Our assembly plants lift small castings out of a tray, turn them end for end and set them down again. We need a pneumatic rotary parallel gripper: two jaws that close on the part from both sides, on a base that swings them through half a revolution. It hangs face down from a gantry in most cells and stands upright in others. We run and repair these units ourselves. Seals, bearings and sensors must be catalogue items, and whatever takes the blow at the end of the swing must be changeable with the unit on its machine.

The cells are dry and lightly dusty. Each supplies air at 3 to 7 bar through 6 mm tube from two valves, and reads 24 V PNP signals. At a stop it traps the grip air and vents the turn air. We need signals for jaws open, jaws closed and both ends of the swing. At some stations the part turns against a sprung gauge.

The maker is a machine shop that mills and turns. Special tooling may cost 6,000 euros in all, and one fitter builds each unit.

| Item | Target or limit |
|---|---|
| Yearly volume | 400 |
| Price | 1,400 euros |
| Part | 4 kg, held by friction of 0.2 with fourfold reserve at 7 bar |
| Fingers | grip up to 100 mm beyond the jaws |
| Jaw travel, both together | at least 55 mm |
| Part centre | repeats within 0.2 mm |
| Turn | 180°, each end adjustable by 4° |
| Turn speed | 180°/s |
| Torque at 5.5 bar | 20 N m |
| Duty | 10 cycles a minute |
| Length, height | 290 mm, 170 mm, without fingers and cables |
| Swept circle, jaws open | 270 mm |
| Mass | 10.5 kg |
| Gantry face | four M10 in a row, 36 and 66 mm either side of the turn axis; 8 mm dowels at 51 mm |
| Existing fingers, on the jaws' outer ends | four M6 on 38 x 14 mm; 5 mm dowels 44 mm apart |

# The design

## What the brief asks in newtons

A 4 kg part weighs 40 N, so the fingers must hold 160 N. Two faces at a friction of 0.2 need 160 / (2 x 0.2) = 400 N a jaw. With fingers 100 mm long, that force acts far above the guides. The turn needs 20 N m after friction. Because the unit hangs, the table's bearing must carry load both ways.

## Turning half a revolution in a low base

| Option | Size at 20 N m plus 2 N m friction, 5.5 bar | Verdict |
|---|---|---|
| Two racks on one pinion | 38 mm bores, 46.5 mm high | chosen |
| One rack, same pinion | 54 mm bore, about 16 mm higher | uses nearly all the spare height; 1.2 kN sideways on the pinion's bearings all through the swing |
| Vane | compact | its seal has corners and is no catalogue item |

The pinion has 24 teeth of module 1.5, so its pitch radius is 18 mm. Each piston gives 1134 mm² x 0.55 MPa x 18 mm = 11.2 N m, or 22.4 N m for both. Bores of 36 mm would give 20.2 N m before friction, which is too little. The racks push in opposite directions, so their side forces on the pinion cancel in mid-swing. At the ends they add, to 1.6 kN at 7 bar and about 1.9 kN in braking. The foot's 6902 takes 27/42 of this, 1.2 kN of its static 2.2 kN; the table bearing's rating is to be checked.

Half a turn takes π x 18 = 56.5 mm of travel. With racks 123 mm long this makes 179.5 mm, inside a 184 mm housing. The bores lie 64 mm apart and leave a 26 mm web between them, which takes the gantry's row of M10 screws.

Each port feeds the right end of one bore and, through a 6 mm passage along the housing, the left end of the other. Both racks therefore push at once.

## Stopping it

At 7 bar both pistons push with 1590 N. Each rack carries a hydraulic absorber that strikes a steel cap at the left end. It uses 9.8 mm of its 12 mm stroke, or 11.3 mm with the end set 5° out, so the air puts in up to 1590 N x 11.3 mm = 18 J. Some 9 kg at the rim of the swept circle, at twice the mean speed, adds at most 2.6 J. The absorber takes 41 J and 2000 N. It works inside the air chamber, so it must be a type for pressure chambers.

After a stop the turn chambers are empty, so no air ahead of the pistons slows the first swing. Full pressure could then put in up to 1590 N x 56.5 mm = 90 J, over twice what the absorber takes. Each cell therefore needs a soft-start valve, a catalogue item, ahead of its turn valve; whether the cells have one is to be asked.

Two M10 screws at the right end set the final positions; one turn moves an end by 4.8°. At each stop the free rack presses the pinion against the stopped one, which closes the tooth play. The teeth carry most in braking, about 1100 N: 1100 / (21 x 1.5 x 0.34) = 103 MPa.

## Carrying the table upside down

Two ball bearings along the pinion would stand little more than 30 mm apart inside the housing, a short base against tilt. One four-point bearing, 80 x 96 x 8 mm, takes pull, push and tilt, and a small ball bearing steadies the pinion's foot. Peel shims let the fitter nip both rings without grinding.

The hub is pressed and keyed to the pinion. If the key alone carried 25 N m, it would see 2000 N / (10 x 3 mm) = 67 MPa.

## Closing both jaws on one centre

| Option | Verdict |
|---|---|
| Two pistons in one bore, jaws coupled by a pinion | chosen: round seals, direct push |
| One piston with wedges | needs over 38 mm of bore for 800 N at equal travel, plus sliding wedge faces that are not catalogue parts |
| Two uncoupled pistons | the part drifts off centre |

The bore is 30 mm and the rods 10 mm: 629 mm² x 0.7 MPa = 440 N a jaw in closing. That leaves 40 N for friction. A 28 mm bore would give 376 N, which is too little.

A 20-tooth pinion of module 1 meshes with teeth on one shaft of each jaw. If one finger meets a fixed part first, 440 N crosses the teeth: 440 / (5.9 x 1 x 0.32) = 233 MPa, so the pinion is hardened.

## Guiding long fingers

Each jaw has two 12.67 mm shafts on a diagonal, which run right through the body in bought bronze bushes. A flat slideway would have to be refitted by hand when worn; a bush is pressed out. Fingers 100 mm long put 440 N x 135 mm = 59 N m on a jaw, or 30 N m on a shaft. That gives about 150 MPa of bending. With 92.5 mm between bushes, each carries 320 N, or 2.7 MPa.

The shafts are 151 mm long, so at full opening they still reach the body's far face. Rods pass caps and jaws with play, so only the shafts guide.

## What 400 a year and 6,000 euros allow

A die-casting tool is far beyond the budget; one extrusion die should fit it. It saves boring most of 2 x 1134 mm² x 184 mm = 417 cm³, or 1.1 kg of aluminium, out of each housing. A steel housing would add about 2.5 kg and break the mass limit.

| Pieces | Material | Process and what it asks |
|---|---|---|
| Housing | aluminium 6061-T6 | extruded, then bored and milled; one constant section |
| End plates, adapter plate, gripper body, jaws | 6061-T6 | milled; bores that must agree are cut in one set-up |
| Rack pistons | stainless 420 | turned, teeth cut and hardened; one piece for both bores |
| Guide and rack shafts | stainless 420 | turned, hardened, ground |
| Pinion shaft | 42CrMo4 | turned, hobbed, hardened, ground |
| Idler pinion | C45 | turned, hobbed, hardened |
| Hub, bearing retainer, turntable, end caps | C45 | turned; fits cut in one holding |
| Pistons, cylinder caps, bottom cover | 6061-T6 | turned |
| Piston rods | stainless 303 | turned, ground |
| Gear cover | 11SMnPb30 | turned |
| Sensor brackets; target | 7075-T6; 42CrMo4 | milled; laser cut |
| End gaskets; tags | nitrile; ABS | laser cut |

Bearings, bushes, seals, absorbers, sensors, flow controls and fasteners are bought. Extruding, hobbing, hardening, grinding, laser cutting and anodising must go to outside shops.

## Tubes, leads and signals

Half a turn needs no rotary union. The gripper's two tubes and two sensor leads hang in free loops. Inductive sensors read a stepped target on the right jaw; with neither signal on after a stroke, the jaws stand on a part. Two Hall switches read a magnet in the rear rack and slide 4 mm either way to follow the stop screws.

## Building and repairing it

1. Push in the racks, hold each with a 4 mm setting pin, and drop in the pinion. Draw the pins, lay in the outer shim, press on the hub with its bearing, and fit retainer, inner shim and turntable.
2. Close the housing with gaskets, end plates, caps and stop screws.
3. Build the gripper: bushes, pistons, caps, jaws, then the idler with the jaws closed.
4. Screw the gripper to its plate from below, and the plate to the turntable from above. Fittings and sensors follow.

An absorber comes out through its end cap's opening with the unit in place. New rack seals are bench work.

## Check against the brief

| Target | Verdict |
|---|---|
| 4 kg, fourfold | missed with 100 mm fingers: at an assumed bush friction of 0.1, 440 N / (1 + 0.2 x 135 / 92.5) = 340 N a jaw, a reserve of 3.4; to be tested with short ones. Before release the bore must grow to 36 mm: 939 mm² x 0.7 MPa = 657 N, or about 510 N a jaw after the same friction, which leaves room for the seals' drag and drier bushes. The body must grow with it, and the shafts, their M6 joints and the idler must be made to carry half as much load again |
| Fingers to 100 mm | missed as drawn; the M6 joint between shaft and jaw is the weak point: 8.3 kN of preload x 1.9 mm of core radius holds its seat shut to 16 N m, not 30. Before release the jaw must also clamp round the shaft, and be tested |
| Jaw travel | met, 63.5 mm against 55 |
| Part centre | to be tested; tooth play gives 0.1 mm, tilt in the bushes about 0.04 mm a finger |
| 180°, ends by 4° | met, 5° either way |
| 180°/s | to be tested with the flow controls |
| 20 N m | to be tested; 22.4 N m less an estimated 2 |
| Duty | to be tested; each absorber takes up to 600 x (18 + 2.6) J = 12.4 kJ an hour, to be checked against its rating |
| Length, height | met, 258 and 151.5 mm against 290 and 170 |
| Swept circle | met, 243 mm against 270 |
| Mass | met, 9.5 kg against 10.5 |
| Gantry and finger faces, tube, signals | met, on the brief's centres, with 6 mm fittings and four 24 V PNP signals |
| Air at 3 bar | to be tested; reserve 3.4 x 3 / 7 = 1.5, so the load there is to be asked |
| Light dust | to be tested; the guide shafts have no wipers and may need them |
| Catalogue seals, bearings, sensors | missed for the two end gaskets, which are cut to shape; met for the rest. O-rings round the bores and passages must replace them before release, with the port plate's open air channels turned into drillings; the 3.6 mm wall between bore and passage is too thin for two grooves, so the passages must move outward and the housing grow wider |
| Absorbers changed in place | met, 23 mm collar through M27 |
| Tooling, price | not costed, quotes are needed before release; the extruded housing, the shared rack piece and bought bushes serve them |

No spring holds the jaws. A burst grip tube drops the part, even with the valve shut. Before release a piloted check valve, released by the opening air and fitted with a hand vent for repairs, must sit directly in the closing port.

A stop also frees the table, since its air is vented. A sprung gauge can then push the part back, and the flow controls only slow it. The cell's guard must stay shut until the table rests.

The model does not yet have any of the changes due before release: it still has the 30 mm grip bore with the body, shafts, joints and idler sized for it, and the cut end gaskets with open air channels, and it lacks the check valve and the jaws' clamps round the shafts. Height, swept circle and mass must then be worked out again.

Trade-offs I accept:

- The closing port's fitting, the open-jaw sensor with its bracket and the sensor target overhang the plate's two front screws and must come off first.
- The housing is only 1.7 mm thick between each bore and the recess under the hub: 0.7 x 19 / 1.7 = 8 MPa at 7 bar, against 240 at yield.

design.py (build123d, millimetres) builds the pieces and their assembly, and ends with product, the parts list, where each made piece names the folder of its shop programs. Its other words: bodies: what moves as one, the first standing still; joins: how the copies of a body hold; joints: a tree, each at 0 in the pose drawn; stops: copies that meet at the end of a range; couples: gears, screws, belts and cables; followers: pushed along until they touch; cables: drawn only; order: each copy with the way it comes from, and how far; show: about six seconds of the product at work; stands: false if it is held, hung or bolted down; mounted: what a wall, door or bench holds; carries: the load of its use; yearly: how many are made in a year; spec: the ratings, loads, sizes and flows of such a product; turn: leaves its place by turning; drives: what moves each axis; tools: tool points with their payload; tolerances: datums, sizes and fits that matter, by piece. Part 1 of 3:

FILE: design.py
"""Pneumatic grip-and-turn unit: a wide-body parallel gripper on a twin-rack 180 degree rotary actuator."""

import math

from build123d import *


# Threads and fastener seats
PITCH = {2.5: 0.45, 3: 0.5, 5: 0.8, 6: 1, 10: 1.5}
CLEARANCE = {2.5: 2.9, 3: 3.4, 5: 5.5, 6: 6.6, 10: 11}
COUNTERBORE = {5: 9, 6: 11, 10: 18}
CAP_HEAD = {2.5: (4.5, 2), 3: (5.5, 2.5), 5: (8.5, 4), 6: (10, 5), 10: (16, 8)}  # ISO 4762: diameter, key
SUNK_HEAD = {3: (6.72, 2), 5: (11.2, 3)}  # ISO 10642: diameter, key
DRILL_POINT = 0.3  # height of a 118 degree point per diameter
LEAD_IN = 0.5
EDGE_BREAK = 0.3  # on cut edges that a hand meets
RAMP_ANGLE, RAMP_RISE = 20, 0.4  # lead-in for an O-ring to ISO 3601-2: its mouth is wider than the ring, and its edges are stoned round
PRESSURE_ANGLE = 20
BACKLASH = 0.05  # taken off the teeth of each gear and rack

# Rotary actuator: housing
HOUSING_L, HOUSING_W, HOUSING_H = 184, 117, 46.5
TOP_CHAMFER, FOOT_CHAMFER = 3, 1
BORE_D, BORE_Y, BORE_Z = 38, 32, 22.5
PASSAGE_D, PASSAGE_Y, PASSAGE_Z = 6, 52, 6.5  # extruded air passages from end to end, with even walls
POCKET_D, POCKET_Z = 41, 11  # room for the pinion
RELIEF_D, RELIEF_Z = 90, 43.2  # room under the bearing hub
PILOT_D, PILOT_Z = 100, 43.5  # centres the bearing retainer
TIMING_D, TIMING_DEPTH = 4, 4  # a setting pin through the housing holds each rack in place and upright while the pinion goes in
TIMING_HOLES = [(0, -BORE_Y), (0, BORE_Y)]
BASE_SCREWS = [(x, 0) for x in (-66, -36, 36, 66)]  # M10 for the machine
BASE_DOWELS = [(-51, 0), (51, 0)]  # 8 H7 for the machine
BASE_THREAD, BASE_DOWEL_D, BASE_DOWEL_DEPTH = 18, 8, 10
BORES = [(-BORE_Y, BORE_Z), (BORE_Y, BORE_Z)]
PASSAGES = [(-PASSAGE_Y, PASSAGE_Z), (PASSAGE_Y, PASSAGE_Z)]

# Rotary actuator: end plates and their air ways
END_X, END_T, END_CHAMFER = HOUSING_L / 2, 15, 1.5
GASKET_T, GASKET_RECESS, GASKET_LAND, GASKET_PLAY = 1, 0.8, 2, 0.1  # the recess sets the squeeze and backs the gasket; the plates seat on metal
END_SCREWS = [(-51.5, 39), (0, 39.5), (51.5, 39), (-7, 13), (7, 13)]  # all outside the gasket
END_SCREW_L, END_SCREW_SINK, END_THREAD = 20, 5.5, 12.5
END_DOWELS = [(-11, 40.5), (11, 40.5)]
END_DOWEL_D, END_DOWEL_L, END_DOWEL_DEPTH = 4, 12, 6.5
END_DOWEL_TIGHT_D, END_DOWEL_SLIP_D = 3.98, 4.1  # in the housing and in the end plates
WAY_D, BALL_D, BALL_SEAT_D, BALL_SEAT_L = 4.5, 5, 4.97, 3.8  # air drillings; a ball is driven down to the step at the mouth of each
CROSS_X, CROSS_Z = 5.5, 4.2  # of the low cross drillings
CHANNEL_W, CHANNEL_DEPTH = 3, 2.5  # air channels and holes in the inner faces of the plates
FEED_Y, LOW_Z, HIGH_Z, RISER_Z = 51, 5.5, 32, 7.5
LOW_CHANNEL = [(-15, LOW_Z), (12, LOW_Z), (20, 11.5)]  # from the front cross drilling to the rear bore
HIGH_CHANNEL = [(-18, HIGH_Z), (10.5, HIGH_Z)]  # from the front bore to the high cross drilling, whose riser feeds the rear passage
CHANNELS = [LOW_CHANNEL, HIGH_CHANNEL]
PORT_PLATE_FEEDS = [(-FEED_Y, LOW_Z), LOW_CHANNEL[0], HIGH_CHANNEL[-1], (FEED_Y, RISER_Z)]
CAP_PLATE_FEEDS = [(side * y, LOW_Z) for side in (-1, 1) for y in (BORE_Y, FEED_Y)]
# Each drilling: the face that it starts from, its level, its place there and its depth
PORT_PLATE_WAYS = [("-Y", -HOUSING_W / 2, (CROSS_X, CROSS_Z), 45.5), ("+Y", HOUSING_W / 2, (CROSS_X, HIGH_Z), 50), ("-Z", 0, (CROSS_X, FEED_Y), HIGH_Z)]
CAP_PLATE_WAYS = [("-Y", -HOUSING_W / 2, (-CROSS_X, CROSS_Z), 28.5), ("+Y", HOUSING_W / 2, (-CROSS_X, CROSS_Z), 28.5)]
PORT_Y, PORT_D, PORT_PITCH, PORT_CORE = 13, 9.728, 0.907, 8.8  # G1/8
PORT_THREAD, PORT_DEPTH, THROAT_Y = 7, 9.5, 15.5
PORTS = [(-PORT_Y, BORE_Z), (PORT_Y, BORE_Z)]
THROATS = [(-THROAT_Y, BORE_Z), (THROAT_Y, BORE_Z)]  # from each port into its bore, inside the gasket
STOP_Y, STOP_L, SEAL_WASHER_D, SEAL_WASHER_T = 35.5, 40, 18, 1.5  # a turn of a stop screw moves its end of the swing by 4.8 degrees
STOPS = [(-STOP_Y, BORE_Z), (STOP_Y, BORE_Z)]
CAP_D, CAP_T, CAP_EDGE = 37, 11, 1
CAP_THREAD_D, CAP_PITCH, CAP_REACH = 27, 1.5, 12
CAP_NECK_D, CAP_NECK_L, CAP_GLAND_D, CAP_GLAND_L = 24.6, 3.15, 28, 3  # for an O-ring 24 x 2
CAP_KEY, CAP_KEY_DEPTH, CAP_PILOT_DEPTH = 10, 7, 9  # hexagon socket

# Rotary actuator: racks and pinion
MODULE, TEETH = 1.5, 24
PITCH_R = MODULE * TEETH / 2
TURN = 180
RACK_OFFSET = PITCH_R * math.radians(TURN) / 2
RACK_D, RACK_L, RACK_FLAT_L, RACK_GAPS = 37.6, 123, 90, 18
RACK_PITCH_LINE = BORE_Y - PITCH_R
WEAR_D, WEAR_W, WEAR_AT, WEAR_OUTSIDE = 35, 5, 49, 37.95
RACK_GLAND_D, RACK_GLAND_W, RACK_GLAND_AT = 32, 3.7, 56  # for a U-cup 38 x 32 x 3.2
CUP_W, LIP_SPREAD = 3.2, 0.45  # a free lip stands so far beyond the diameter that it seals on
SHOCK_THREAD_D, SHOCK_PITCH, SHOCK_THREAD_L, SHOCK_TAP = 20, 1.5, 20, 25
SHOCK_D, SHOCK_L, SHOCK_HEX, SHOCK_HEX_T, SHOCK_HOLE = 18, 76, 17, 3, 78
SHOCK_COLLAR_D, SHOCK_COLLAR_T, SHOCK_SEAT_D = 23, 2, 23.5
PLUNGER_D, PLUNGER_STROKE = 5, 12
MAGNET_D, MAGNET_T, MAGNET_SINK = 10, 3, 4
MAGNET_ROOM_D, MAGNET_ROOM_DEPTH = 20, 3.5  # keeps the rack's steel away from the magnet's rim
FOOT_BEARING_D, FOOT_BEARING_OD, FOOT_BEARING_W, FOOT_BEARING_Z = 15, 28, 7, 4  # 6902
PINION_COLLAR_D, PINION_TEETH_Z, PINION_FACE, TOOTH_CHAMFER = 18.5, 12, 22, 1
PINION_SHOULDER_D, PINION_SHOULDER_Z = 31, 37
PINION_SEAT_D, PINION_TOP = 25, 60.5
PINION_FOOT_D, PINION_HEAD_D = FOOT_BEARING_D + 0.01, PINION_SEAT_D + 0.04  # m5 and s6: the hub's press fit holds 60 N m or more, without play
PINION_PILOT_D, PINION_PILOT_Z = 24.9, 53.5  # leads the hub onto the key before the press begins
KEY_W, KEY_H, KEY_L, KEY_DEPTH, KEY_Z, KEYWAY_TO = 8, 7, 18, 4, 47, 15.8  # DIN 6885 A
HUB_CLIP_GROOVE_D, CLIP_T, CLIP_GROOVE_W = 23.9, 1.2, 1.3  # DIN 471 25
COVER_D, COVER_T, COVER_SINK, COVER_SPIGOT_T, COVER_RECESS_D = 46, 2.8, 3, 0.8, 22
COVER_SCREWS = [(x, y) for x in (-17.5, 17.5) for y in (-5.5, 5.5)]
COVER_THREAD = 6

# Rotary actuator: turntable and its bearing
BEARING_D, BEARING_OD, BEARING_W, BEARING_Z = 80, 96, 8, 45.5  # thin-section four-point bearing
BEARING_SEAT_D, PILOT_SPIGOT_D, PILOT_SPIGOT_T = BEARING_D + 0.01, PILOT_D - 0.02, 2.8  # k6 and g6
# Each shim is bought thicker than it is drawn, and peeled until its ring is nipped by 0.02 to 0.05: the inner one lies on its ring, the outer one under it
INNER_SHIM_T, OUTER_SHIM_T, SHIM_STOCK = 0.5, BEARING_Z - PILOT_Z, 0.4
CLAMP_W = BEARING_W + INNER_SHIM_T
HUB_FACE_Z = BEARING_Z + CLAMP_W
RING_SEAT_DEPTH = BEARING_Z + BEARING_W - HOUSING_H
RING_D, RING_T, RING_LIP_D, RING_EDGE = 124, 8.5, 91, 1.2
RING_CIRCLE, RING_SCREW_L, RING_SCREW_SINK, RING_THREAD = 109, 12, 5.2, 10
RING_SCREWS = [(RING_CIRCLE / 2 * math.cos(math.radians(a)), RING_CIRCLE / 2 * math.sin(math.radians(a))) for a in (0, 72, 108, 180, 252, 288)]
HUB_FLANGE_D, HUB_FLANGE_T, HUB_BOSS_D, HUB_SPIGOT_D, HUB_SPIGOT_T = 85, 2, 39, 42, 3
HUB_CIRCLE, HUB_SCREW_L, HUB_SCREW_SINK = 62, 12, 7
HUB_SCREWS = [(HUB_CIRCLE / 2 * math.cos(math.radians(a)), HUB_CIRCLE / 2 * math.sin(math.radians(a))) for a in range(30, 360, 60)]
HUB_DOWEL, HUB_DOWEL_PASS_D = (-HUB_CIRCLE / 2, 0), 6.1  # the spigot centres the turntable and the screws drive it; this dowel only clocks it
TABLE_D, TABLE_T, TABLE_TOP = 122, 10, 65.5
TABLE_BOSS_T = TABLE_TOP - TABLE_T - HUB_FACE_Z
DOWEL_D, DOWEL_L, DOWEL_DEPTH, DOWEL_SEAT, PUNCH_D = 6, 16, 9, 8.5, 3
DOWEL_TIGHT_D, DOWEL_SLIP_D = 5.98, 6.02  # an m6 dowel is driven into the lower piece, and the upper one slips over it
DOWEL_SLOT = 1  # the second slip hole of a pair is so much longer toward the first
TABLE_DOWELS = [(0, -45), (0, 45)]

# Adapter plate and tags
PLATE_L, PLATE_W, PLATE_T, PLATE_CORNER, PLATE_EDGE = 181, 117, 19, 24.5, 0.6
PLATE_TOP = TABLE_TOP + PLATE_T
PLATE_SCREW_SPAN, PLATE_SCREW_L, PLATE_SCREW_SINK = 76, 18, 10.8
PLATE_SCREWS = [(i * PLATE_SCREW_SPAN / 2, j * PLATE_SCREW_SPAN / 2) for i in (-1, 1) for j in (-1, 1)]
TAG_L, TAG_H, TAG_T, TAG_X, TAG_HOLE_X, TAG_HOLE_D = 51, 19, 1.5, 29, 22, 2.7
DRIVE_SCREW_D, DRIVE_SCREW_L, DRIVE_HOLE_DEPTH = 2.5, 6.5, 7
DRIVE_HOLE_D = 2.2  # the standard hole for a No. 2 type U drive screw, whose ribs cut into it
TAG_SCREWS = [side * TAG_X + end * TAG_HOLE_X for side in (-1, 1) for end in (-1, 1)]

# Gripper: body; heights count from the piston line
BODY_L, BODY_W, BODY_H, BODY_UNDER = 102, 57, 67, 32
BODY_OVER = BODY_H - BODY_UNDER
GRIP_Z = PLATE_TOP + BODY_UNDER
STROKE = 31.75
CYLINDER_D, SEAT_D, SEAT_X = 30, 32, 43
CLIP_BORE_D, CLIP_GROOVE_D = 33, 34.7  # DIN 472 33; the cap's O-ring passes this bore and its groove without touching
MOUNT_SCREWS = [(x, 0) for x in (-30, -12, 12, 30)]
MOUNT_DOWELS = [(-44, 0), (44, 0)]
MOUNT_SCREW_L, MOUNT_SCREW_SINK, MOUNT_THREAD = 20, 9, 11.5
OPEN_PORT = (0, -1.5)
CLOSE_PORT, PLUGGED_PORT = (-40.5, 11), (40.5, 11)
FEED_D, FITTING_THREAD, FITTING_L, PORT_SEAL_T = 2.5, 5.5, 17.5, 0.5
GALLERY = (-20.5, CLOSE_PORT[1])  # an air drilling from end to end, which joins both rod sides
PLUG_BALL_D, PLUG_SEAT_D, PLUG_SEAT_L = 4, 3.97, 4
STEP_Z, STEP_DEPTH = -15.5, 0.5  # the brackets bear against this step; the target passes below it
SCALLOP_L, SCALLOP_W, SCALLOP_DEPTH = 46, 8, 1.2  # relief on both top edges
SCALLOP_R = (SCALLOP_L**2 / 4 + SCALLOP_DEPTH**2) / (2 * SCALLOP_DEPTH)
OIL_HOLE_D, OIL_HOLE_X = 1.2, 36

# Gripper: guides and synchronising gear
IDLER_MODULE, IDLER_TEETH, IDLER_W, IDLER_Z = 1, 20, 7, 19.5
IDLER_R = IDLER_MODULE * IDLER_TEETH / 2
GUIDE_D, GUIDE_PLAY, SHAFT_L = 12.7, 0.03, 151
SHAFT_D = GUIDE_D - GUIDE_PLAY
SHAFT_PITCH_LINE = GUIDE_D / 2 - IDLER_MODULE
SHAFT_Y, SHAFT_Z = IDLER_R + SHAFT_PITCH_LINE, 22
SHAFTS = [(y, z) for y in (-SHAFT_Y, SHAFT_Y) for z in (-SHAFT_Z, SHAFT_Z)]
SHAFT_GAPS, SHAFT_THREAD = range(-3, 13), 10  # tooth gaps, counted from the pinion with the jaws closed
SHAFT_SCREW_D = 6  # holds a shaft's end on its seat against the moment of long fingers
BUSH_D, BUSH_L, BUSH_PRESS = 15.875, 9.5, 0.04  # pressed in on a sizing mandrel whose shoulder stops on the body's face
CLOCK_D, CLOCK_L, CLOCK_R, CLOCK_DEPTH, NOTCH_DEPTH = 2.5, 8, 5.4, 5, 3.5  # the dowel that turns the teeth inward
CLOCK_SEAT_D, NOTCH_W = 2.48, 2.55
IDLER_POCKET_D, IDLER_FLOOR, NEEDLE_OD, NEEDLE_SEAT_D = 22.6, 19.3, 10, 9.98  # HK0607
IDLER_PIN_L, IDLER_PIN_Z = 14, 16.8
GEAR_COVER_D, GEAR_COVER_Z, GEAR_COVER_T, GEAR_GROOVE_D = 24, 28.5, 4, 25.2
GEAR_CLIP_W = 3.2  # a circlip with inverted lugs, which passes between bore and boss
GEAR_BOSS_D, GEAR_BOSS_T, GEAR_NOSE_D, GEAR_NOSE_T, GEAR_PIN_DEPTH = 16, 2.3, 14, 1.8, 4.5
GEAR_GLAND_D, SMALL_GLAND_W = 21.6, 2  # for an O-ring 21 x 1.5
GEAR_RAMP_RISE = 0.35  # one lead-in at the mouth, and one below the circlip's groove

# Gripper: pistons
PISTON_D, PISTON_T, PISTON_X = 29.7, 8, 0.75
PISTON_GLAND_D, GLAND_W, PISTON_GLAND_AT = 26.7, 2.65, 2.3  # for an O-ring 26 x 2
GLIDE_D, GLIDE_W, GLIDE_AT, GLIDE_OUTSIDE = 28, 2, 5.8, 29.95
ROD_BORE, ROD_D, ROD_SINK, PISTON_SCREW_L = 10, 9.95, 3.5, 12
ROD_PASS_D = 10.4  # in cap and jaw: only the shafts guide a jaw, and its rod finds its own line before the screw is tightened
END_GLAND_D, END_GLAND_DEPTH = 7.4, 0.8  # for an O-ring 5 x 1, which shuts the way past the piston's screw
BUMPER_D, BUMPER_BORE, BUMPER_T, BUMPER_SEAT_D, PISTON_BUMPER_SINK = 18, 10, 2, 17.5, 1.5
CYL_CAP_T, CYL_NOSE_D, CYL_NOSE_T, CYL_BOSS_D, CYL_BOSS_T = 5, 26, 2, 20, 7
CYL_GLAND_D = 29.6  # for an O-ring 29 x 1.5
CLIP_X = SEAT_X + CYL_CAP_T
ROD_GLAND_D, ROD_GLAND_W, ROD_GLAND_AT, WIPER_BORE = 14, 3.15, 8.5, 11.5  # for a U-cup 10 x 14 with a wiper lip
SLIP = 0.04  # off the diameter of a cap, cover or spigot

# Gripper: jaws
JAW_X, JAW_T, JAW_LIFT = 56, 30.5, 1.5
JAW_SEAT, JAW_SCREW_L, JAW_SCREW_SINK, JAW_PASS_D, JAW_BUMPER_SINK = 12, 20, 6.5, 13.5, 1
JAW_SHAFTS = [(SHAFT_Y, SHAFT_Z), (-SHAFT_Y, -SHAFT_Z)]
JAW_PASSES = [(-SHAFT_Y, SHAFT_Z), (SHAFT_Y, -SHAFT_Z)]
JAW_CLOCK = (SHAFT_Y + CLOCK_R, SHAFT_Z)
FINGER_SCREWS = [(y, z) for y in (-19, 19) for z in (-7, 7)]  # M6 for the fingers
FINGER_DOWELS = [(0, -SHAFT_Z), (0, SHAFT_Z)]  # 5 H7 for the fingers
FINGER_THREAD, FINGER_DOWEL_D, FINGER_DOWEL_DEPTH = 12, 5, 8
SHAFT_END_X = JAW_X + JAW_SEAT
ROD_X = PISTON_X + PISTON_T - ROD_SINK
ROD_L = SHAFT_END_X - ROD_X

# Sensors
SENSOR_D, SENSOR_L, SENSOR_GAP, CLOSED_SENSOR_X, OPEN_SENSOR_X = 4, 24, 0.4, 12.5, 34
BRACKET_L, BRACKET_T, BRACKET_H, BRACKET_NOSE, BRACKET_SLIT, BRACKET_BORE = 16, 7, 9, 3.2, 0.4, 4.02
BRACKET_SLOT = (5, 9.5)  # slot ends, from the sensor
BRACKET_Y, BRACKET_Z = -BODY_W / 2 + STEP_DEPTH - BRACKET_T / 2, STEP_Z - BRACKET_H / 2
BRACKET_SCREWS = [(4.5, BRACKET_Z), (39, BRACKET_Z)]
TARGET_L, TARGET_T, TARGET_H, TARGET_Z, TARGET_STEP = 68.5, 4, 5.5, -31, 0.9
SIGNAL_TRAVEL = 1.5  # each jaw signal is on only so near to its end of the stroke
TARGET_STEP_X, TARGET_TIP_X = CLOSED_SENSOR_X - SIGNAL_TRAVEL, OPEN_SENSOR_X - STROKE + SIGNAL_TRAVEL
TARGET_SCREWS, TARGET_SCREW_Z, TARGET_THREAD = (59.2, 65.5), -28, 4.8
SWITCH_L, SWITCH_T, SWITCH_FLANGE_T, SWITCH_SCREW_SPAN, SWITCH_SCREW_Z, SWITCH_THREAD = 23, 6, 3, 14, 13.5, 5.8
SWITCH_REACH, SWITCH_LEAD = 11.8, 0.6  # a switch is on while the magnet is within reach, which is set to begin 2 degrees before the stop
SWITCH_FLANGE_L, SWITCH_SLIDE = 30, 4  # its slot lets it slide either way, to be set after the stop screws
SWITCH_X = round(RACK_OFFSET + SWITCH_REACH - SWITCH_LEAD, 1)
SWITCH_SCREWS = [(side * SWITCH_X + end * SWITCH_SCREW_SPAN / 2, SWITCH_SCREW_Z) for side in (-1, 1) for end in (-1, 1)]
LEAD_D, PLUG_D, PLUG_L, COUPLING_L = 3, 9, 22, 13
LABEL_T = 0.15

ON_FLOOR = (Align.CENTER, Align.CENTER, Align.MIN)
HANGING = (Align.CENTER, Align.CENTER, Align.MAX)
OUTWARD = {"+X": (1, 0, 0), "-X": (-1, 0, 0), "+Y": (0, 1, 0), "-Y": (0, -1, 0), "+Z": (0, 0, 1), "-Z": (0, 0, -1)}


def spots(side, level, points):
    """Places on the face that looks toward side, at that level; points are in the other two axes, in the order x, y, z."""
    k = "XYZ".index(side[1])
    return [Plane(origin=(*p[:k], level, *p[k:]), z_dir=OUTWARD[side]).location for p in points]


def bore(places, d, depth, lead=0):
    """Flat-bottomed holes, with a chamfer at the mouth."""
    with Locations(*places):
        Cylinder(d / 2, depth, align=HANGING, mode=Mode.SUBTRACT)
        if lead:
            Cone(d / 2, d / 2 + lead, lead, align=HANGING, mode=Mode.SUBTRACT)


def ramp_length(rise):
    return rise / math.tan(math.radians(RAMP_ANGLE))


def ramp(places, d, rise=RAMP_RISE):
    """The lead-in that squeezes an O-ring into a bore."""
    with Locations(*places):
        Cone(d / 2, d / 2 + rise, ramp_length(rise), align=HANGING, mode=Mode.SUBTRACT)


def drilled(places, d, depth, lead=0):
    """Blind holes that end in the drill's point."""
    bore(places, d, depth, lead)
    with Locations(*[place * Pos(0, 0, -depth) for place in places]):
        Cone(0, d / 2, DRILL_POINT * d, align=HANGING, mode=Mode.SUBTRACT)


def core_depth(d, thread, pitch=None):
    return thread + 1.75 * (pitch or PITCH[d])


def tapped(places, d, thread):
    """Blind threads over their core holes."""
    drilled(places, d - PITCH[d], core_depth(d, thread))
    bore(places, d, thread)


def counterbored(places, d, sink, through, lead=0):
    bore(places, CLEARANCE[d], through)
    bore(places, COUNTERBORE[d], sink, lead)


def dowel_seats(places, through):
    """A step keeps the dowel from sinking, and a small hole lets a punch reach it."""
    bore(places, DOWEL_TIGHT_D, DOWEL_SEAT, 0.3)
    bore(places, PUNCH_D, through)


def dowel_pair(level, points):
    """Slip holes for two dowels in an underside: a round one, and a slot that points to it."""
    drilled(spots("-Z", level, points[:1]), DOWEL_SLIP_D, DOWEL_DEPTH, 0.3)
    ends = dowel_slot_ends(points)
    with BuildSketch(Plane.XY.offset(level)) as slot:
        SlotCenterPoint(points[1], ends[0], DOWEL_SLIP_D)
    extrude(slot.sketch, amount=DOWEL_DEPTH, mode=Mode.SUBTRACT)
    with BuildSketch(Plane.XY.offset(level)) as mouth:
        SlotCenterPoint(points[1], ends[0], DOWEL_SLIP_D + 0.6)
    extrude(mouth.sketch, amount=0.3, taper=45, mode=Mode.SUBTRACT)


def dowel_slot_ends(points):
    share = DOWEL_SLOT / 2 / math.dist(*points)
    return [tuple(b + way * share * (b - a) for a, b in zip(*points)) for way in (-1, 1)]


def air_ways(ways):
    """Cross drillings, each with a stepped seat for its ball."""
    for side, level, point, depth in ways:
        drilled(spots(side, level, [point]), WAY_D, depth)
        bore(spots(side, level, [point]), BALL_SEAT_D, BALL_SEAT_L)


def groove(inner, outer, at, width):
    """A groove round the Z axis."""
    with BuildSketch(Plane.XY.offset(at - width / 2)) as ring:
        Circle(outer / 2)
        Circle(inner / 2, mode=Mode.SUBTRACT)
    extrude(ring.sketch, amount=width, mode=Mode.SUBTRACT)


def half_section(points):
    """The section of a turned piece, from (diameter, z) corners."""
    with BuildSketch(Plane.XZ) as section:
        with BuildLine():
            Polyline([(d / 2, z) for d, z in points], close=True)
        make_face()
    return section.sketch


def gear_outline(module, teeth):
    """An involute spur gear with a tooth gap on the X axis."""
    pitch_r, angle = module * teeth / 2, math.radians(PRESSURE_ANGLE)
    base_r, tip_r, root_r = pitch_r * math.cos(angle), pitch_r + module, pitch_r - 1.25 * module

    def gap(r):
        roll = math.acos(min(base_r / r, 1))
        return (math.pi * module / 2 + BACKLASH) / (2 * pitch_r) + math.tan(roll) - roll - math.tan(angle) + angle

    def at(r, a):
        return r * math.cos(a), r * math.sin(a)

    step = 2 * math.pi / teeth
    with BuildSketch() as outline:
        with BuildLine():
            for k in range(teeth):
                a, b = k * step, (k + 1) * step
                foot = 0.7 * gap(base_r)
                Line(at(root_r, a - foot), at(root_r, a + foot))
                for start, way in ((a, 1), (b, -1)):
                    Line(at(root_r, start + way * foot), at(base_r, start + way * gap(base_r)))
                    ThreePointArc(*[at(r, start + way * gap(r)) for r in (base_r, pitch_r, tip_r)])
                ThreePointArc(at(tip_r, a + gap(tip_r)), at(tip_r, (a + b) / 2), at(tip_r, b - gap(tip_r)))
        make_face()
    return outline.sketch


def rack_gaps(module, pitch_line, centres):
    """Tooth gaps along Z, open toward +X."""
    slope, half = math.tan(math.radians(PRESSURE_ANGLE)), math.pi * module / 4 + BACKLASH / 2
    root, tip = -1.25 * module, 1.2 * module
    with BuildSketch(Plane.XZ) as gaps:
        with Locations(*[(pitch_line, z) for z in centres]):
            Polygon((root, -half - root * slope), (tip, -half - tip * slope), (tip, half + tip * slope), (root, half + root * slope), align=None)
    return gaps.sketch


def housing_corners():
    w = HOUSING_W / 2
    right = [(w - FOOT_CHAMFER, 0), (w, FOOT_CHAMFER), (w, HOUSING_H - TOP_CHAMFER), (w - TOP_CHAMFER, HOUSING_H)]
    return right + [(-y, z) for y, z in reversed(right)]


def plate_corners():
    x, y = PLATE_L / 2, PLATE_W / 2
    right = [(x - PLATE_CORNER, -y), (x, PLATE_CORNER - y), (x, y - PLATE_CORNER), (x - PLATE_CORNER, y)]
    return right + [(-a, -b) for a, b in right]


def target_corners():
    low = TARGET_H - TARGET_STEP
    return [(TARGET_TIP_X, 0), (TARGET_L, 0), (TARGET_L, TARGET_H), (TARGET_STEP_X, TARGET_H), (TARGET_STEP_X, low), (TARGET_TIP_X, low)]


def channel_outline(margin=0):
    """The port plate's air channels, widened by a margin."""
    with BuildSketch() as channels:
        for run in CHANNELS:
            for a, b in zip(run, run[1:]):
                SlotCenterPoint(((a[0] + b[0]) / 2, (a[1] + b[1]) / 2), b, CHANNEL_W + 2 * margin)
    return channels.sketch


def air_outline(margin=0):
    """All that holds air between the housing and an end plate, widened by a margin."""
    with BuildSketch() as rooms:
        add(channel_outline(margin))
        for points, d in ((BORES, BORE_D + 2 * LEAD_IN), (PASSAGES, PASSAGE_D)):
            with Locations(*points):
                Circle(d / 2 + margin)
    return rooms.sketch


# Rotary actuator


def make_housing():
    with BuildPart() as housing:
        with BuildSketch(Plane.YZ):
            Polygon(*housing_corners(), align=None)
            with Locations(*BORES):
                Circle(BORE_D / 2, mode=Mode.SUBTRACT)
            with Locations(*PASSAGES):
                Circle(PASSAGE_D / 2, mode=Mode.SUBTRACT)
        extrude(amount=HOUSING_L / 2, both=True)
        chamfer([edge for face in housing.faces().filter_by(Axis.X) for edge in face.outer_wire().edges()], EDGE_BREAK)
        for side, way in (("+X", 1), ("-X", -1)):
            extrude(Plane.YZ.offset(way * END_X) * air_outline(GASKET_LAND + GASKET_PLAY), amount=GASKET_RECESS, dir=(-way, 0, 0), mode=Mode.SUBTRACT)
            bore(spots(side, way * (END_X - GASKET_RECESS), BORES), BORE_D, LEAD_IN, LEAD_IN)
            tapped(spots(side, way * END_X, END_SCREWS), 5, END_THREAD)
            drilled(spots(side, way * END_X, END_DOWELS), END_DOWEL_TIGHT_D, END_DOWEL_DEPTH, 0.3)
        top = spots("+Z", HOUSING_H, [(0, 0)])
        bore(top, PILOT_D, HOUSING_H - PILOT_Z, 0.3)
        bore(top, RELIEF_D, HOUSING_H - RELIEF_Z)
        bore(top, POCKET_D, HOUSING_H - POCKET_Z)
        bore(spots("+Z", POCKET_Z, [(0, 0)]), FOOT_BEARING_OD, POCKET_Z, LEAD_IN)
        bore(spots("+Z", RELIEF_Z, TIMING_HOLES), TIMING_D, RELIEF_Z - BORE_Z)
        tapped(spots("+Z", HOUSING_H, RING_SCREWS), 5, RING_THREAD)
        bore(spots("-Z", 0, [(0, 0)]), COVER_D + 1, COVER_SINK)
        tapped(spots("-Z", COVER_SINK, COVER_SCREWS), 3, COVER_THREAD)
        tapped(spots("-Z", 0, BASE_SCREWS), 10, BASE_THREAD)
        drilled(spots("-Z", 0, BASE_DOWELS), BASE_DOWEL_D, BASE_DOWEL_DEPTH, LEAD_IN)
        tapped(spots("+Y", HOUSING_W / 2, SWITCH_SCREWS), 3, SWITCH_THREAD)
    return housing.part


def end_plate_blank(way, feeds, ways):
    """What both end plates share. The inner face lies at x = 0, and the plate reaches out toward way."""
    outer, inner = ("+X", "-X")[::way]
    with BuildPart() as plate:
        with BuildSketch(Plane.YZ):
            Polygon(*housing_corners(), align=None)
        extrude(amount=END_T, dir=(way, 0, 0))
        chamfer(plate.faces().sort_by(Axis.X)[-1 if way > 0 else 0].edges(), END_CHAMFER)
        chamfer(plate.faces().sort_by(Axis.X)[0 if way > 0 else -1].edges(), EDGE_BREAK)
        counterbored(spots(outer, way * END_T, END_SCREWS), 5, END_SCREW_SINK, END_T, EDGE_BREAK)
        drilled(spots(inner, 0, END_DOWELS), END_DOWEL_SLIP_D, END_DOWEL_DEPTH, 0.3)
        air_ways(ways)
        bore(spots(inner, 0, feeds), CHANNEL_W, CROSS_X)
    return plate.part


def make_port_plate():
    """Each port feeds the bore behind it, and from there the passage on the other side."""
    with BuildPart() as plate:
        add(end_plate_blank(1, PORT_PLATE_FEEDS, PORT_PLATE_WAYS))
        extrude(Plane.YZ * channel_outline(), amount=CHANNEL_DEPTH, dir=(1, 0, 0), mode=Mode.SUBTRACT)
        bore(spots("+X", END_T, STOPS), 10, END_T)
        ports = spots("+X", END_T, PORTS)
        bore(ports, PORT_D, PORT_THREAD)
        bore(ports, PORT_CORE, PORT_DEPTH)
        bore(spots("-X", 0, THROATS), CHANNEL_W, END_T - PORT_DEPTH)
    return plate.part


def make_cap_plate():
    """Each passage feeds the bore beside it."""
    with BuildPart() as plate:
        add(end_plate_blank(-1, CAP_PLATE_FEEDS, CAP_PLATE_WAYS))
        mouths = spots("-X", -END_T, BORES)
        bore(mouths, CAP_THREAD_D, END_T)
        bore(mouths, CAP_GLAND_D, CAP_GLAND_L)
        ramp(mouths, CAP_GLAND_D)
    return plate.part


def make_end_gasket():
    """An even band round each bore, passage and channel; the same one serves at both ends."""
    with BuildPart() as gasket:
        extrude(air_outline(GASKET_LAND) - air_outline(), amount=GASKET_T, dir=(0, 0, 1))
    return gasket.part


def make_end_cap():
    """Closes the opening through which a shock absorber is changed, and takes the blow of its plunger."""
    with BuildPart() as cap:
        revolve(half_section([
            (0, -CAP_REACH), (CAP_THREAD_D - 2, -CAP_REACH), (CAP_THREAD_D, 1 - CAP_REACH), (CAP_THREAD_D, -CAP_NECK_L), (CAP_NECK_D, -CAP_NECK_L),
            (CAP_NECK_D, 0), (CAP_D, 0), (CAP_D, CAP_T - CAP_EDGE), (CAP_D - 2 * CAP_EDGE, CAP_T), (0, CAP_T)]), Axis.Z)
        bore(spots("+Z", CAP_T, [(0, 0)]), CAP_KEY + 0.2, CAP_PILOT_DEPTH)
        with BuildSketch(Plane.XY.offset(CAP_T)):
            RegularPolygon(CAP_KEY / 2, 6, major_radius=False)
        extrude(amount=-CAP_KEY_DEPTH, mode=Mode.SUBTRACT)
    return cap.part


def make_rack_piston():
    """Lies along Z with its teeth toward +X; the shock absorber screws into the +Z end. It has a timing hole for either bore."""
    end = RACK_L / 2
    with BuildPart() as rack:
        Cylinder(RACK_D / 2, RACK_L)
        chamfer(rack.edges().filter_by(GeomType.CIRCLE), 1)
        for side in (-1, 1):
            groove(WEAR_D, BORE_D, side * WEAR_AT, WEAR_W)
            groove(RACK_GLAND_D, BORE_D, side * RACK_GLAND_AT, RACK_GLAND_W)
        with Locations((RACK_PITCH_LINE + MODULE, 0, 0)):
            Box(RACK_D, RACK_D, RACK_FLAT_L, align=(Align.MIN, Align.CENTER, Align.CENTER), mode=Mode.SUBTRACT)
        centres = [(k + 0.5 - RACK_GAPS / 2) * math.pi * MODULE for k in range(RACK_GAPS)]
        extrude(rack_gaps(MODULE, RACK_PITCH_LINE, centres), amount=RACK_D / 2, both=True, mode=Mode.SUBTRACT)
        mouth = spots("+Z", end, [(0, 0)])
        drilled(mouth, SHOCK_THREAD_D - SHOCK_PITCH, SHOCK_HOLE)
        bore(mouth, SHOCK_THREAD_D, SHOCK_TAP)
        bore(mouth, SHOCK_SEAT_D, SHOCK_COLLAR_T)
        drilled(spots("-Y", -RACK_D / 2, [(0, RACK_OFFSET)]) + spots("+Y", RACK_D / 2, [(0, -RACK_OFFSET)]), TIMING_D, TIMING_DEPTH)
        back = spots("-X", -RACK_D / 2, [(0, 0)])
        bore(back, MAGNET_ROOM_D, MAGNET_ROOM_DEPTH)
        bore(back, MAGNET_D + 0.1, MAGNET_SINK)
    return rack.part


def make_pinion_shaft():
    """Heights count from the underside of the housing."""
    foot, collar, tip_d = FOOT_BEARING_Z, FOOT_BEARING_Z + FOOT_BEARING_W, MODULE * (TEETH + 2)
    with BuildPart() as pinion:
        revolve(half_section([
            (0, foot), (PINION_FOOT_D - 2 * LEAD_IN, foot), (PINION_FOOT_D, foot + LEAD_IN), (PINION_FOOT_D, collar), (PINION_COLLAR_D, collar),
            (PINION_COLLAR_D, PINION_TEETH_Z), (PINION_SHOULDER_D, PINION_TEETH_Z), (PINION_SHOULDER_D, PINION_SHOULDER_Z), (PINION_HEAD_D, PINION_SHOULDER_Z),
            (PINION_HEAD_D, PINION_PILOT_Z - LEAD_IN), (PINION_PILOT_D, PINION_PILOT_Z), (PINION_PILOT_D, PINION_TOP - 1), (PINION_PILOT_D - 2, PINION_TOP), (0, PINION_TOP)]), Axis.Z)
        extrude(Plane.XY.offset(PINION_TEETH_Z) * gear_outline(MODULE, TEETH), amount=PINION_FACE, dir=(0, 0, 1))
        revolve(half_section([(tip_d - 2 * TOOTH_CHAMFER, PINION_TEETH_Z), (tip_d + 2, PINION_TEETH_Z), (tip_d + 2, PINION_TEETH_Z + TOOTH_CHAMFER + 1)]), Axis.Z, mode=Mode.SUBTRACT)
        groove(HUB_CLIP_GROOVE_D, PINION_SEAT_D + 1, HUB_FACE_Z + HUB_SPIGOT_T + CLIP_GROOVE_W / 2, CLIP_GROOVE_W)
        with BuildSketch(Plane.YZ.offset(PINION_SEAT_D / 2)):
            with Locations((0, KEY_Z)):
                SlotOverall(KEY_L, KEY_W, rotation=90)
        extrude(amount=-KEY_DEPTH, mode=Mode.SUBTRACT)
    return pinion.part


def make_bearing_hub():
    """Pressed and keyed onto the pinion; its flange and the turntable grip the bearing's inner ring, whose underside is z = 0."""
    foot, top, seat = PINION_SHOULDER_Z - BEARING_Z, CLAMP_W + HUB_SPIGOT_T, PINION_SEAT_D
    spigot = HUB_SPIGOT_D - SLIP
    with BuildPart() as hub:
        revolve(half_section([
            (seat + 2 * LEAD_IN, foot), (HUB_BOSS_D, foot), (HUB_BOSS_D, -HUB_FLANGE_T), (HUB_FLANGE_D, -HUB_FLANGE_T), (HUB_FLANGE_D, 0), (BEARING_SEAT_D, 0),
            (BEARING_SEAT_D, CLAMP_W - LEAD_IN), (BEARING_SEAT_D - 2 * LEAD_IN, CLAMP_W), (spigot, CLAMP_W), (spigot, top - LEAD_IN), (spigot - 2 * LEAD_IN, top),
            (seat, top), (seat, foot + LEAD_IN)]), Axis.Z)
        with Locations((0, 0, foot)):
            Box(KEYWAY_TO, KEY_W, top - foot, align=(Align.MIN, Align.CENTER, Align.MIN), mode=Mode.SUBTRACT)
        bore(spots("+Z", CLAMP_W, HUB_SCREWS), 6, CLAMP_W + HUB_FLANGE_T)
        dowel_seats(spots("+Z", CLAMP_W, [HUB_DOWEL]), CLAMP_W + HUB_FLANGE_T)
    return hub.part


def make_bearing_retainer():
    """Carries the whole width of the bearing's outer ring and holds it down; its spigot centres it in the housing, on which it seats at z = 0."""
    foot = -PILOT_SPIGOT_T
    with BuildPart() as ring:
        revolve(half_section([
            (BEARING_OD + 2 * LEAD_IN, foot), (PILOT_SPIGOT_D - 0.6, foot), (PILOT_SPIGOT_D, foot + 0.3), (PILOT_SPIGOT_D, 0), (RING_D, 0), (RING_D, RING_T - RING_EDGE),
            (RING_D - 2 * RING_EDGE, RING_T), (RING_LIP_D, RING_T), (RING_LIP_D, RING_SEAT_DEPTH), (BEARING_OD, RING_SEAT_DEPTH), (BEARING_OD, foot + LEAD_IN)]), Axis.Z)
        counterbored(spots("+Z", RING_T, RING_SCREWS), 5, RING_SCREW_SINK, RING_T)
    return ring.part


def make_turntable():
    """Its mounting face is z = 0."""
    under = -TABLE_T - TABLE_BOSS_T
    with BuildPart() as table:
        revolve(half_section([
            (HUB_SPIGOT_D, 0), (TABLE_D - 2 * LEAD_IN, 0), (TABLE_D, -LEAD_IN), (TABLE_D, LEAD_IN - TABLE_T), (TABLE_D - 2 * LEAD_IN, -TABLE_T), (HUB_FLANGE_D, -TABLE_T),
            (HUB_FLANGE_D, under), (HUB_SPIGOT_D + 2 * LEAD_IN, under), (HUB_SPIGOT_D, under + LEAD_IN)]), Axis.Z)
        counterbored(spots("+Z", 0, HUB_SCREWS), 6, HUB_SCREW_SINK, -under)
        bore(spots("+Z", 0, PLATE_SCREWS), 10, TABLE_T)
        dowel_seats(spots("+Z", 0, TABLE_DOWELS), TABLE_T)
        bore(spots("+Z", 0, [HUB_DOWEL]), HUB_DOWEL_PASS_D, -under, 0.3)
    return table.part


def make_bottom_cover():
    """Its outer face is z = 0; the spigot enters the foot bearing's seat, and its recess clears what turns."""
    spigot, top = FOOT_BEARING_OD - 0.1, COVER_T + COVER_SPIGOT_T
    with BuildPart() as cover:
        revolve(half_section([(0, 0), (COVER_D, 0), (COVER_D, COVER_T), (spigot, COVER_T), (spigot, top - 0.3), (spigot - 0.6, top), (0, top)]), Axis.Z)
        bore(spots("+Z", top, [(0, 0)]), COVER_RECESS_D, COVER_SPIGOT_T)
        with Locations(*spots("-Z", 0, COVER_SCREWS)):
            CounterSinkHole(CLEARANCE[3] / 2, SUNK_HEAD[3][0] / 2, COVER_T, 90)
    return cover.part


# Adapter plate


def make_adapter_plate():
    with BuildPart() as plate:
        with BuildSketch():
            Polygon(*plate_corners(), align=None)
        extrude(amount=PLATE_T)
        chamfer(plate.faces().sort_by(Axis.Z)[-1].edges(), PLATE_EDGE)
        counterbored(spots("+Z", PLATE_T, PLATE_SCREWS), 10, PLATE_SCREW_SINK, PLATE_T)
        drilled(spots("+Z", PLATE_T, MOUNT_DOWELS), DOWEL_TIGHT_D, DOWEL_DEPTH, 0.3)
        counterbored(spots("-Z", 0, MOUNT_SCREWS), 6, MOUNT_SCREW_SINK, PLATE_T)
        dowel_pair(0, TABLE_DOWELS)
        drilled(spots("-Y", -PLATE_W / 2, [(x, PLATE_T / 2) for x in TAG_SCREWS]), DRIVE_HOLE_D, DRIVE_HOLE_DEPTH)
    return plate.part


def make_signal_tag():
    with BuildPart() as tag:
        with BuildSketch():
            Rectangle(TAG_L, TAG_H)
            with Locations((-TAG_HOLE_X, 0), (TAG_HOLE_X, 0)):
                Circle(TAG_HOLE_D / 2, mode=Mode.SUBTRACT)
        extrude(amount=TAG_T)
    return tag.part


# Gripper


def make_gripper_body():
    """The origin lies on the piston line, between the pistons."""
    end, front = BODY_L / 2, -BODY_W / 2
    with BuildPart() as body:
        with Locations((0, 0, -BODY_UNDER)):
            Box(BODY_L, BODY_W, BODY_H, align=ON_FLOOR)
        chamfer(body.edges(), EDGE_BREAK)
        with Locations((0, front, STEP_Z)):
            Box(BODY_L, 2 * STEP_DEPTH, BODY_H, align=HANGING, mode=Mode.SUBTRACT)
        step = body.faces().filter_by(Axis.Y).sort_by(Axis.Y)[1]
        chamfer([edge for edge in step.edges() if edge.center().Z < STEP_Z - 1], EDGE_BREAK)
        for way in (-1, 1):
            with BuildSketch(Plane.XZ.offset(way * front)):
                with Locations((0, BODY_OVER - SCALLOP_DEPTH + SCALLOP_R)):
                    Circle(SCALLOP_R)
            extrude(amount=2 * SCALLOP_W, dir=(0, way * -SCALLOP_W, SCALLOP_DEPTH), mode=Mode.SUBTRACT)
        # Cylinder, cap seats, guide bores and the air gallery
        bore(spots("+X", end, [(0, 0)]), CYLINDER_D, BODY_L)
        bore(spots("+X", end, [GALLERY]), WAY_D, BODY_L)
        for side, way in (("+X", 1), ("-X", -1)):
            bore(spots(side, way * end, SHAFTS), BUSH_D, end, LEAD_IN)
            bore(spots(side, way * end, [(0, 0)]), SEAT_D, end - SEAT_X)
            bore(spots(side, way * end, [(0, 0)]), CLIP_BORE_D, end - CLIP_X, EDGE_BREAK)
            bore(spots(side, way * (CLIP_X + CLIP_GROOVE_W), [(0, 0)]), CLIP_GROOVE_D, CLIP_GROOVE_W)
            ramp(spots(side, way * CLIP_X, [(0, 0)]), SEAT_D)
            ramp(spots(side, way * SEAT_X, [(0, 0)]), CYLINDER_D)
            bore(spots(side, way * end, [GALLERY]), BALL_SEAT_D, BALL_SEAT_L)
        # Pinion pocket and oil holes
        top = spots("+Z", BODY_OVER, [(0, 0)])
        bore(top, GEAR_COVER_D, BODY_OVER - GEAR_COVER_Z)
        bore(top, IDLER_POCKET_D, BODY_OVER - IDLER_FLOOR)
        bore(spots("+Z", IDLER_FLOOR, [(0, 0)]), DOWEL_SLIP_D, IDLER_FLOOR - IDLER_PIN_Z)
        bore(spots("+Z", GEAR_COVER_Z + GEAR_COVER_T + CLIP_GROOVE_W, [(0, 0)]), GEAR_GROOVE_D, CLIP_GROOVE_W)
        ramp(top + spots("+Z", GEAR_COVER_Z + GEAR_COVER_T, [(0, 0)]), GEAR_COVER_D, GEAR_RAMP_RISE)
        bore(spots("+Z", BODY_OVER, [(x, y) for x in (-OIL_HOLE_X, OIL_HOLE_X) for y in (-SHAFT_Y, SHAFT_Y)]), OIL_HOLE_D, BODY_OVER - SHAFT_Z)
        # Ports and bracket threads; each port's edge in the cylinder is stoned round, since the piston's O-ring passes it on its way in
        bore(spots("-Y", front, [OPEN_PORT, CLOSE_PORT, PLUGGED_PORT]), FEED_D, BODY_W / 2 - 7)
        tapped(spots("-Y", front, [OPEN_PORT, CLOSE_PORT]), 5, FITTING_THREAD)
        bore(spots("-Y", front, [PLUGGED_PORT]), PLUG_SEAT_D, PLUG_SEAT_L)
        bore(spots("-Y", front, BRACKET_SCREWS), 3, BODY_W / 2 - SHAFT_Y)
        # Mounting face
        tapped(spots("-Z", -BODY_UNDER, MOUNT_SCREWS), 6, MOUNT_THREAD)
        dowel_pair(-BODY_UNDER, MOUNT_DOWELS)
    return body.part


def make_jaw():
    """The inner face lies at x = 0, with the origin on the piston line."""
    with BuildPart() as jaw:
        with Locations((0, 0, JAW_LIFT - BODY_UNDER)):
            Box(JAW_T, BODY_W, BODY_H - JAW_LIFT, align=(Align.MIN, Align.CENTER, Align.MIN))
        bore(spots("-X", 0, JAW_SHAFTS), GUIDE_D, JAW_SEAT, LEAD_IN)
        bore(spots("-X", 0, JAW_PASSES), JAW_PASS_D, JAW_T)
        bore(spots("-X", 0, [(0, 0)]), BUMPER_SEAT_D, JAW_BUMPER_SINK)
        bore(spots("-X", JAW_BUMPER_SINK, [(0, 0)]), ROD_PASS_D, JAW_SEAT - JAW_BUMPER_SINK, LEAD_IN)
        bore(spots("-X", 0, [JAW_CLOCK]), CLOCK_SEAT_D, JAW_SEAT + CLOCK_DEPTH)
        counterbored(spots("+X", JAW_T, JAW_SHAFTS), SHAFT_SCREW_D, JAW_SCREW_SINK, JAW_T)
        counterbored(spots("+X", JAW_T, [(0, 0)]), 5, JAW_SCREW_SINK, JAW_T)
        tapped(spots("+X", JAW_T, FINGER_SCREWS), 6, FINGER_THREAD)
        drilled(spots("+X", JAW_T, FINGER_DOWELS), FINGER_DOWEL_D, FINGER_DOWEL_DEPTH, 0.3)
        tapped(spots("-Y", -BODY_W / 2, [(x - JAW_X, TARGET_SCREW_Z) for x in TARGET_SCREWS]), 2.5, TARGET_THREAD)
    return jaw.part


def make_guide_shaft():
    """The end that is screwed to the jaw lies at z = 0."""
    with BuildPart() as shaft:
        Cylinder(SHAFT_D / 2, SHAFT_L, align=ON_FLOOR)
        chamfer(shaft.edges().filter_by(GeomType.CIRCLE), LEAD_IN)
        tapped(spots("-Z", 0, [(0, 0)]), SHAFT_SCREW_D, SHAFT_THREAD)
    return shaft.part


def make_rack_shaft():
    """A guide shaft with teeth toward +X and a notch for the clocking dowel behind them."""
    with BuildPart() as shaft:
        add(make_guide_shaft())
        centres = [SHAFT_END_X + (k + 0.5) * math.pi * IDLER_MODULE for k in SHAFT_GAPS]
        extrude(rack_gaps(IDLER_MODULE, SHAFT_PITCH_LINE, centres), amount=GUIDE_D, both=True, mode=Mode.SUBTRACT)
        with BuildSketch():
            with Locations((-CLOCK_R - GUIDE_D / 2, 0)):
                SlotCenterToCenter(GUIDE_D, NOTCH_W)
        extrude(amount=NOTCH_DEPTH, mode=Mode.SUBTRACT)
    return shaft.part


def make_piston():
    """The face toward the other piston lies at z = 0."""
    with BuildPart() as piston:
        Cylinder(PISTON_D / 2, PISTON_T, align=ON_FLOOR)
        chamfer(piston.edges().filter_by(GeomType.CIRCLE), 0.3)
        groove(PISTON_GLAND_D, CYLINDER_D, PISTON_GLAND_AT, GLAND_W)
        groove(GLIDE_D, CYLINDER_D, GLIDE_AT, GLIDE_W)
        back = spots("+Z", PISTON_T, [(0, 0)])
        bore(back, BUMPER_SEAT_D, PISTON_BUMPER_SINK)
        bore(back, ROD_BORE, ROD_SINK)
        bore(back, END_GLAND_D, ROD_SINK + END_GLAND_DEPTH)
        with Locations(*spots("-Z", 0, [(0, 0)])):
            CounterSinkHole(CLEARANCE[5] / 2, SUNK_HEAD[5][0] / 2, PISTON_T, 90)
    return piston.part


def make_piston_rod():
    with BuildPart() as rod:
        Cylinder(ROD_D / 2, ROD_L, align=ON_FLOOR)
        chamfer(rod.edges().filter_by(GeomType.CIRCLE), LEAD_IN)
        tapped(spots("-Z", 0, [(0, 0)]) + spots("+Z", ROD_L, [(0, 0)]), 5, SHAFT_THREAD)
    return rod.part


def make_cylinder_cap():
    """Seats at z = 0. The nose stops the piston and leaves the port free; the boss holds the rod seal and stops the jaw."""
    d, top = SEAT_D - SLIP, CYL_CAP_T + CYL_BOSS_T
    with BuildPart() as cap:
        revolve(half_section([
            (ROD_PASS_D + 2 * LEAD_IN, -CYL_NOSE_T), (CYL_NOSE_D, -CYL_NOSE_T), (CYL_NOSE_D, 0), (d - 0.6, 0), (d, 0.3), (d, CYL_CAP_T), (CYL_BOSS_D, CYL_CAP_T),
            (CYL_BOSS_D, top - LEAD_IN), (CYL_BOSS_D - 2 * LEAD_IN, top), (ROD_PASS_D, top), (ROD_PASS_D, LEAD_IN - CYL_NOSE_T)]), Axis.Z)
        groove(CYL_GLAND_D, SEAT_D, CYL_CAP_T / 2, SMALL_GLAND_W)
        groove(ROD_D, ROD_GLAND_D, ROD_GLAND_AT, ROD_GLAND_W)
        bore(spots("+Z", top, [(0, 0)]), WIPER_BORE, top - ROD_GLAND_AT)
    return cap.part


def make_idler_pinion():
    with BuildPart() as pinion:
        extrude(gear_outline(IDLER_MODULE, IDLER_TEETH), amount=IDLER_W, dir=(0, 0, 1))
        bore(spots("+Z", IDLER_W, [(0, 0)]), NEEDLE_SEAT_D, IDLER_W, 0.3)
    return pinion.part

def make_gear_cover():
    """Seats at z = 0; the nose holds the pinion down and carries the top of its pin."""
    d, top = GEAR_COVER_D - SLIP, GEAR_COVER_T + GEAR_BOSS_T
    with BuildPart() as cover:
        revolve(half_section([
            (0, -GEAR_NOSE_T), (GEAR_NOSE_D, -GEAR_NOSE_T), (GEAR_NOSE_D, 0), (d - 0.6, 0), (d, 0.3), (d, GEAR_COVER_T), (GEAR_BOSS_D, GEAR_COVER_T),
            (GEAR_BOSS_D, top - 0.3), (GEAR_BOSS_D - 0.6, top), (0, top)]), Axis.Z)
        groove(GEAR_GLAND_D, GEAR_COVER_D, GEAR_COVER_T / 2, SMALL_GLAND_W)
        bore(spots("-Z", -GEAR_NOSE_T, [(0, 0)]), DOWEL_SLIP_D, GEAR_PIN_DEPTH, 0.3)
    return cover.part


def make_sensor_bracket():
    """The sensor stands on the Z axis; the screw through the slot draws the slit shut, which limits the squeeze."""
    with BuildPart() as bracket:
        with BuildSketch():
            with Locations((-BRACKET_NOSE, 0)):
                Rectangle(BRACKET_L, BRACKET_T, align=(Align.MIN, Align.CENTER))
            Circle(BRACKET_BORE / 2, mode=Mode.SUBTRACT)
            Rectangle(BRACKET_L, BRACKET_SLIT, align=(Align.MIN, Align.CENTER), mode=Mode.SUBTRACT)
        extrude(amount=BRACKET_H / 2, both=True)
        with BuildSketch(Plane.XZ):
            with Locations((sum(BRACKET_SLOT) / 2, 0)):
                SlotCenterToCenter(BRACKET_SLOT[1] - BRACKET_SLOT[0], CLEARANCE[3])
        extrude(amount=BRACKET_T, both=True, mode=Mode.SUBTRACT)
    return bracket.part


def make_sensor_target():
    """The short-range closed sensor sees only the high edge, and loses it at the step. The long-range open sensor sees both edges, and signals when the tip has passed it."""
    with BuildPart() as target:
        with BuildSketch():
            Polygon(*target_corners(), align=None)
            with Locations(*[(x, TARGET_SCREW_Z - TARGET_Z) for x in TARGET_SCREWS]):
                Circle(CLEARANCE[2.5] / 2, mode=Mode.SUBTRACT)
        extrude(amount=TARGET_T)
    return target.part


# Bought parts


def hexagon(across, z):
    with BuildSketch(Plane.XY.offset(z)) as outline:
        RegularPolygon(across / 2, 6, major_radius=False)
    return outline.sketch


def make_cap_screw(d, length):
    head, key = CAP_HEAD[d]
    tip = min(0.6, 0.12 * d)
    with BuildPart() as screw:
        revolve(half_section([(0, -length), (d - 2 * tip, -length), (d, tip - length), (d, 0), (head, 0), (head, 0.9 * d), (head - 0.18 * d, d), (0, d)]), Axis.Z)
        extrude(hexagon(key, d), amount=-0.55 * d, mode=Mode.SUBTRACT)
    return screw.part


def make_sunk_screw(d, length):
    head, key = SUNK_HEAD[d]
    with BuildPart() as screw:
        revolve(half_section([(0, -length), (0.8 * d, -length), (d, 0.1 * d - length), (d, (d - head) / 2), (head, 0), (0, 0)]), Axis.Z)
        extrude(hexagon(key, 0), amount=-0.44 * d, mode=Mode.SUBTRACT)
    return screw.part


def make_lock_nut():
    with BuildPart() as nut:
        extrude(hexagon(16, 0), amount=8.4)
        revolve(half_section([(10, 0), (16, 0), (19, 1.2), (19, 7.2), (16, 8.4), (10, 8.4)]), Axis.Z, mode=Mode.INTERSECT)
    return nut.part


def make_drive_screw():
    with BuildPart() as screw:
        Cylinder(2.1, 1.4, align=ON_FLOOR)
        fillet(screw.edges().sort_by(Axis.Z)[-1], 1.2)
        Cylinder(DRIVE_SCREW_D / 2, TAG_T, align=HANGING)
        Cylinder((DRIVE_HOLE_D + 0.05) / 2, DRIVE_SCREW_L, align=HANGING)  # without the ribs, where they are buried in the plate
    return screw.part


def make_dowel(d, length):
    with BuildPart() as dowel:
        Cylinder(d / 2, length, align=ON_FLOOR)
        chamfer(dowel.edges().filter_by(GeomType.CIRCLE), 0.1 * d)
    return dowel.part


def make_ring(inner, outer, width, edge=0):
    """A bush, washer, bumper, guide ring or bearing ring, standing on z = 0."""
    with BuildPart() as ring:
        Cylinder(outer / 2, width, align=ON_FLOOR)
        if edge:
            chamfer(ring.edges().filter_by(GeomType.CIRCLE), edge)
        if inner:
            Hole(inner / 2)
    return ring.part


def make_split_ring(inner, outer, width):
    with BuildPart() as ring:
        add(make_ring(inner, outer, width))
        Box(1, outer, width, align=(Align.CENTER, Align.MIN, Align.MIN), mode=Mode.SUBTRACT)
    return ring.part


def make_o_ring(inner, cord):
    with BuildPart() as ring:
        Torus((inner + cord) / 2, cord / 2)
    return ring.part


def make_piston_cup():
    """Its lips point to +Z, toward the pressure."""
    inner, outer, half = RACK_GLAND_D, BORE_D, CUP_W / 2
    with BuildPart() as cup:
        revolve(half_section([
            (inner, -half), (outer - 0.7, -half), (outer + LIP_SPREAD, half - 0.4), (outer - 0.2, half), (outer - 1.4, half), ((inner + outer) / 2, -0.2),
            (inner + 1.4, half), (inner + 0.2, half), (inner - LIP_SPREAD, half - 0.4)]), Axis.Z)
    return cup.part


def make_rod_seal():
    """A U-cup whose lips point to -Z, toward the pressure, with a wiper lip behind it."""
    inner, outer, half = ROD_D, ROD_GLAND_D, ROD_GLAND_W / 2 - 0.15
    with BuildPart() as seal:
        revolve(half_section([
            (inner - LIP_SPREAD, 0.3 - half), (inner + 0.1, -half), (inner + 1.1, -half), ((inner + outer) / 2, 0), (outer - 1.1, -half), (outer - 0.1, -half), (outer + LIP_SPREAD, 0.3 - half),
            (outer, half), (WIPER_BORE - 0.1, half), (inner + 0.6, half + 1.6), (inner - 0.2, half + 1.6), (inner + 0.4, half - 0.4)]), Axis.Z)
    return seal.part


def make_ball(d):
    with BuildPart() as ball:
        Sphere(d / 2)
    return ball.part


def make_retaining_ring(seat, free_edge, lug_edge):
    """From the diameter in its groove to that of its free edge; the lugs for the pliers reach further."""
    lug_r, lug = (seat + lug_edge) / 4, abs(seat - lug_edge) / 4
    with BuildPart() as ring:
        with BuildSketch():
            Circle(max(seat, free_edge) / 2)
            Circle(min(seat, free_edge) / 2, mode=Mode.SUBTRACT)
            eyes = PolarLocations(lug_r, 2, start_angle=-16, angular_range=64).locations
            with Locations(*eyes):
                Circle(lug - 0.1)
                Circle(0.9, mode=Mode.SUBTRACT)
            Rectangle(seat, 2, align=(Align.MIN, Align.CENTER), mode=Mode.SUBTRACT)
        extrude(amount=CLIP_T)
    return ring.part


def make_key():
    with BuildPart() as key:
        with BuildSketch():
            SlotOverall(KEY_L, KEY_W)
        extrude(amount=KEY_H)
    return key.part
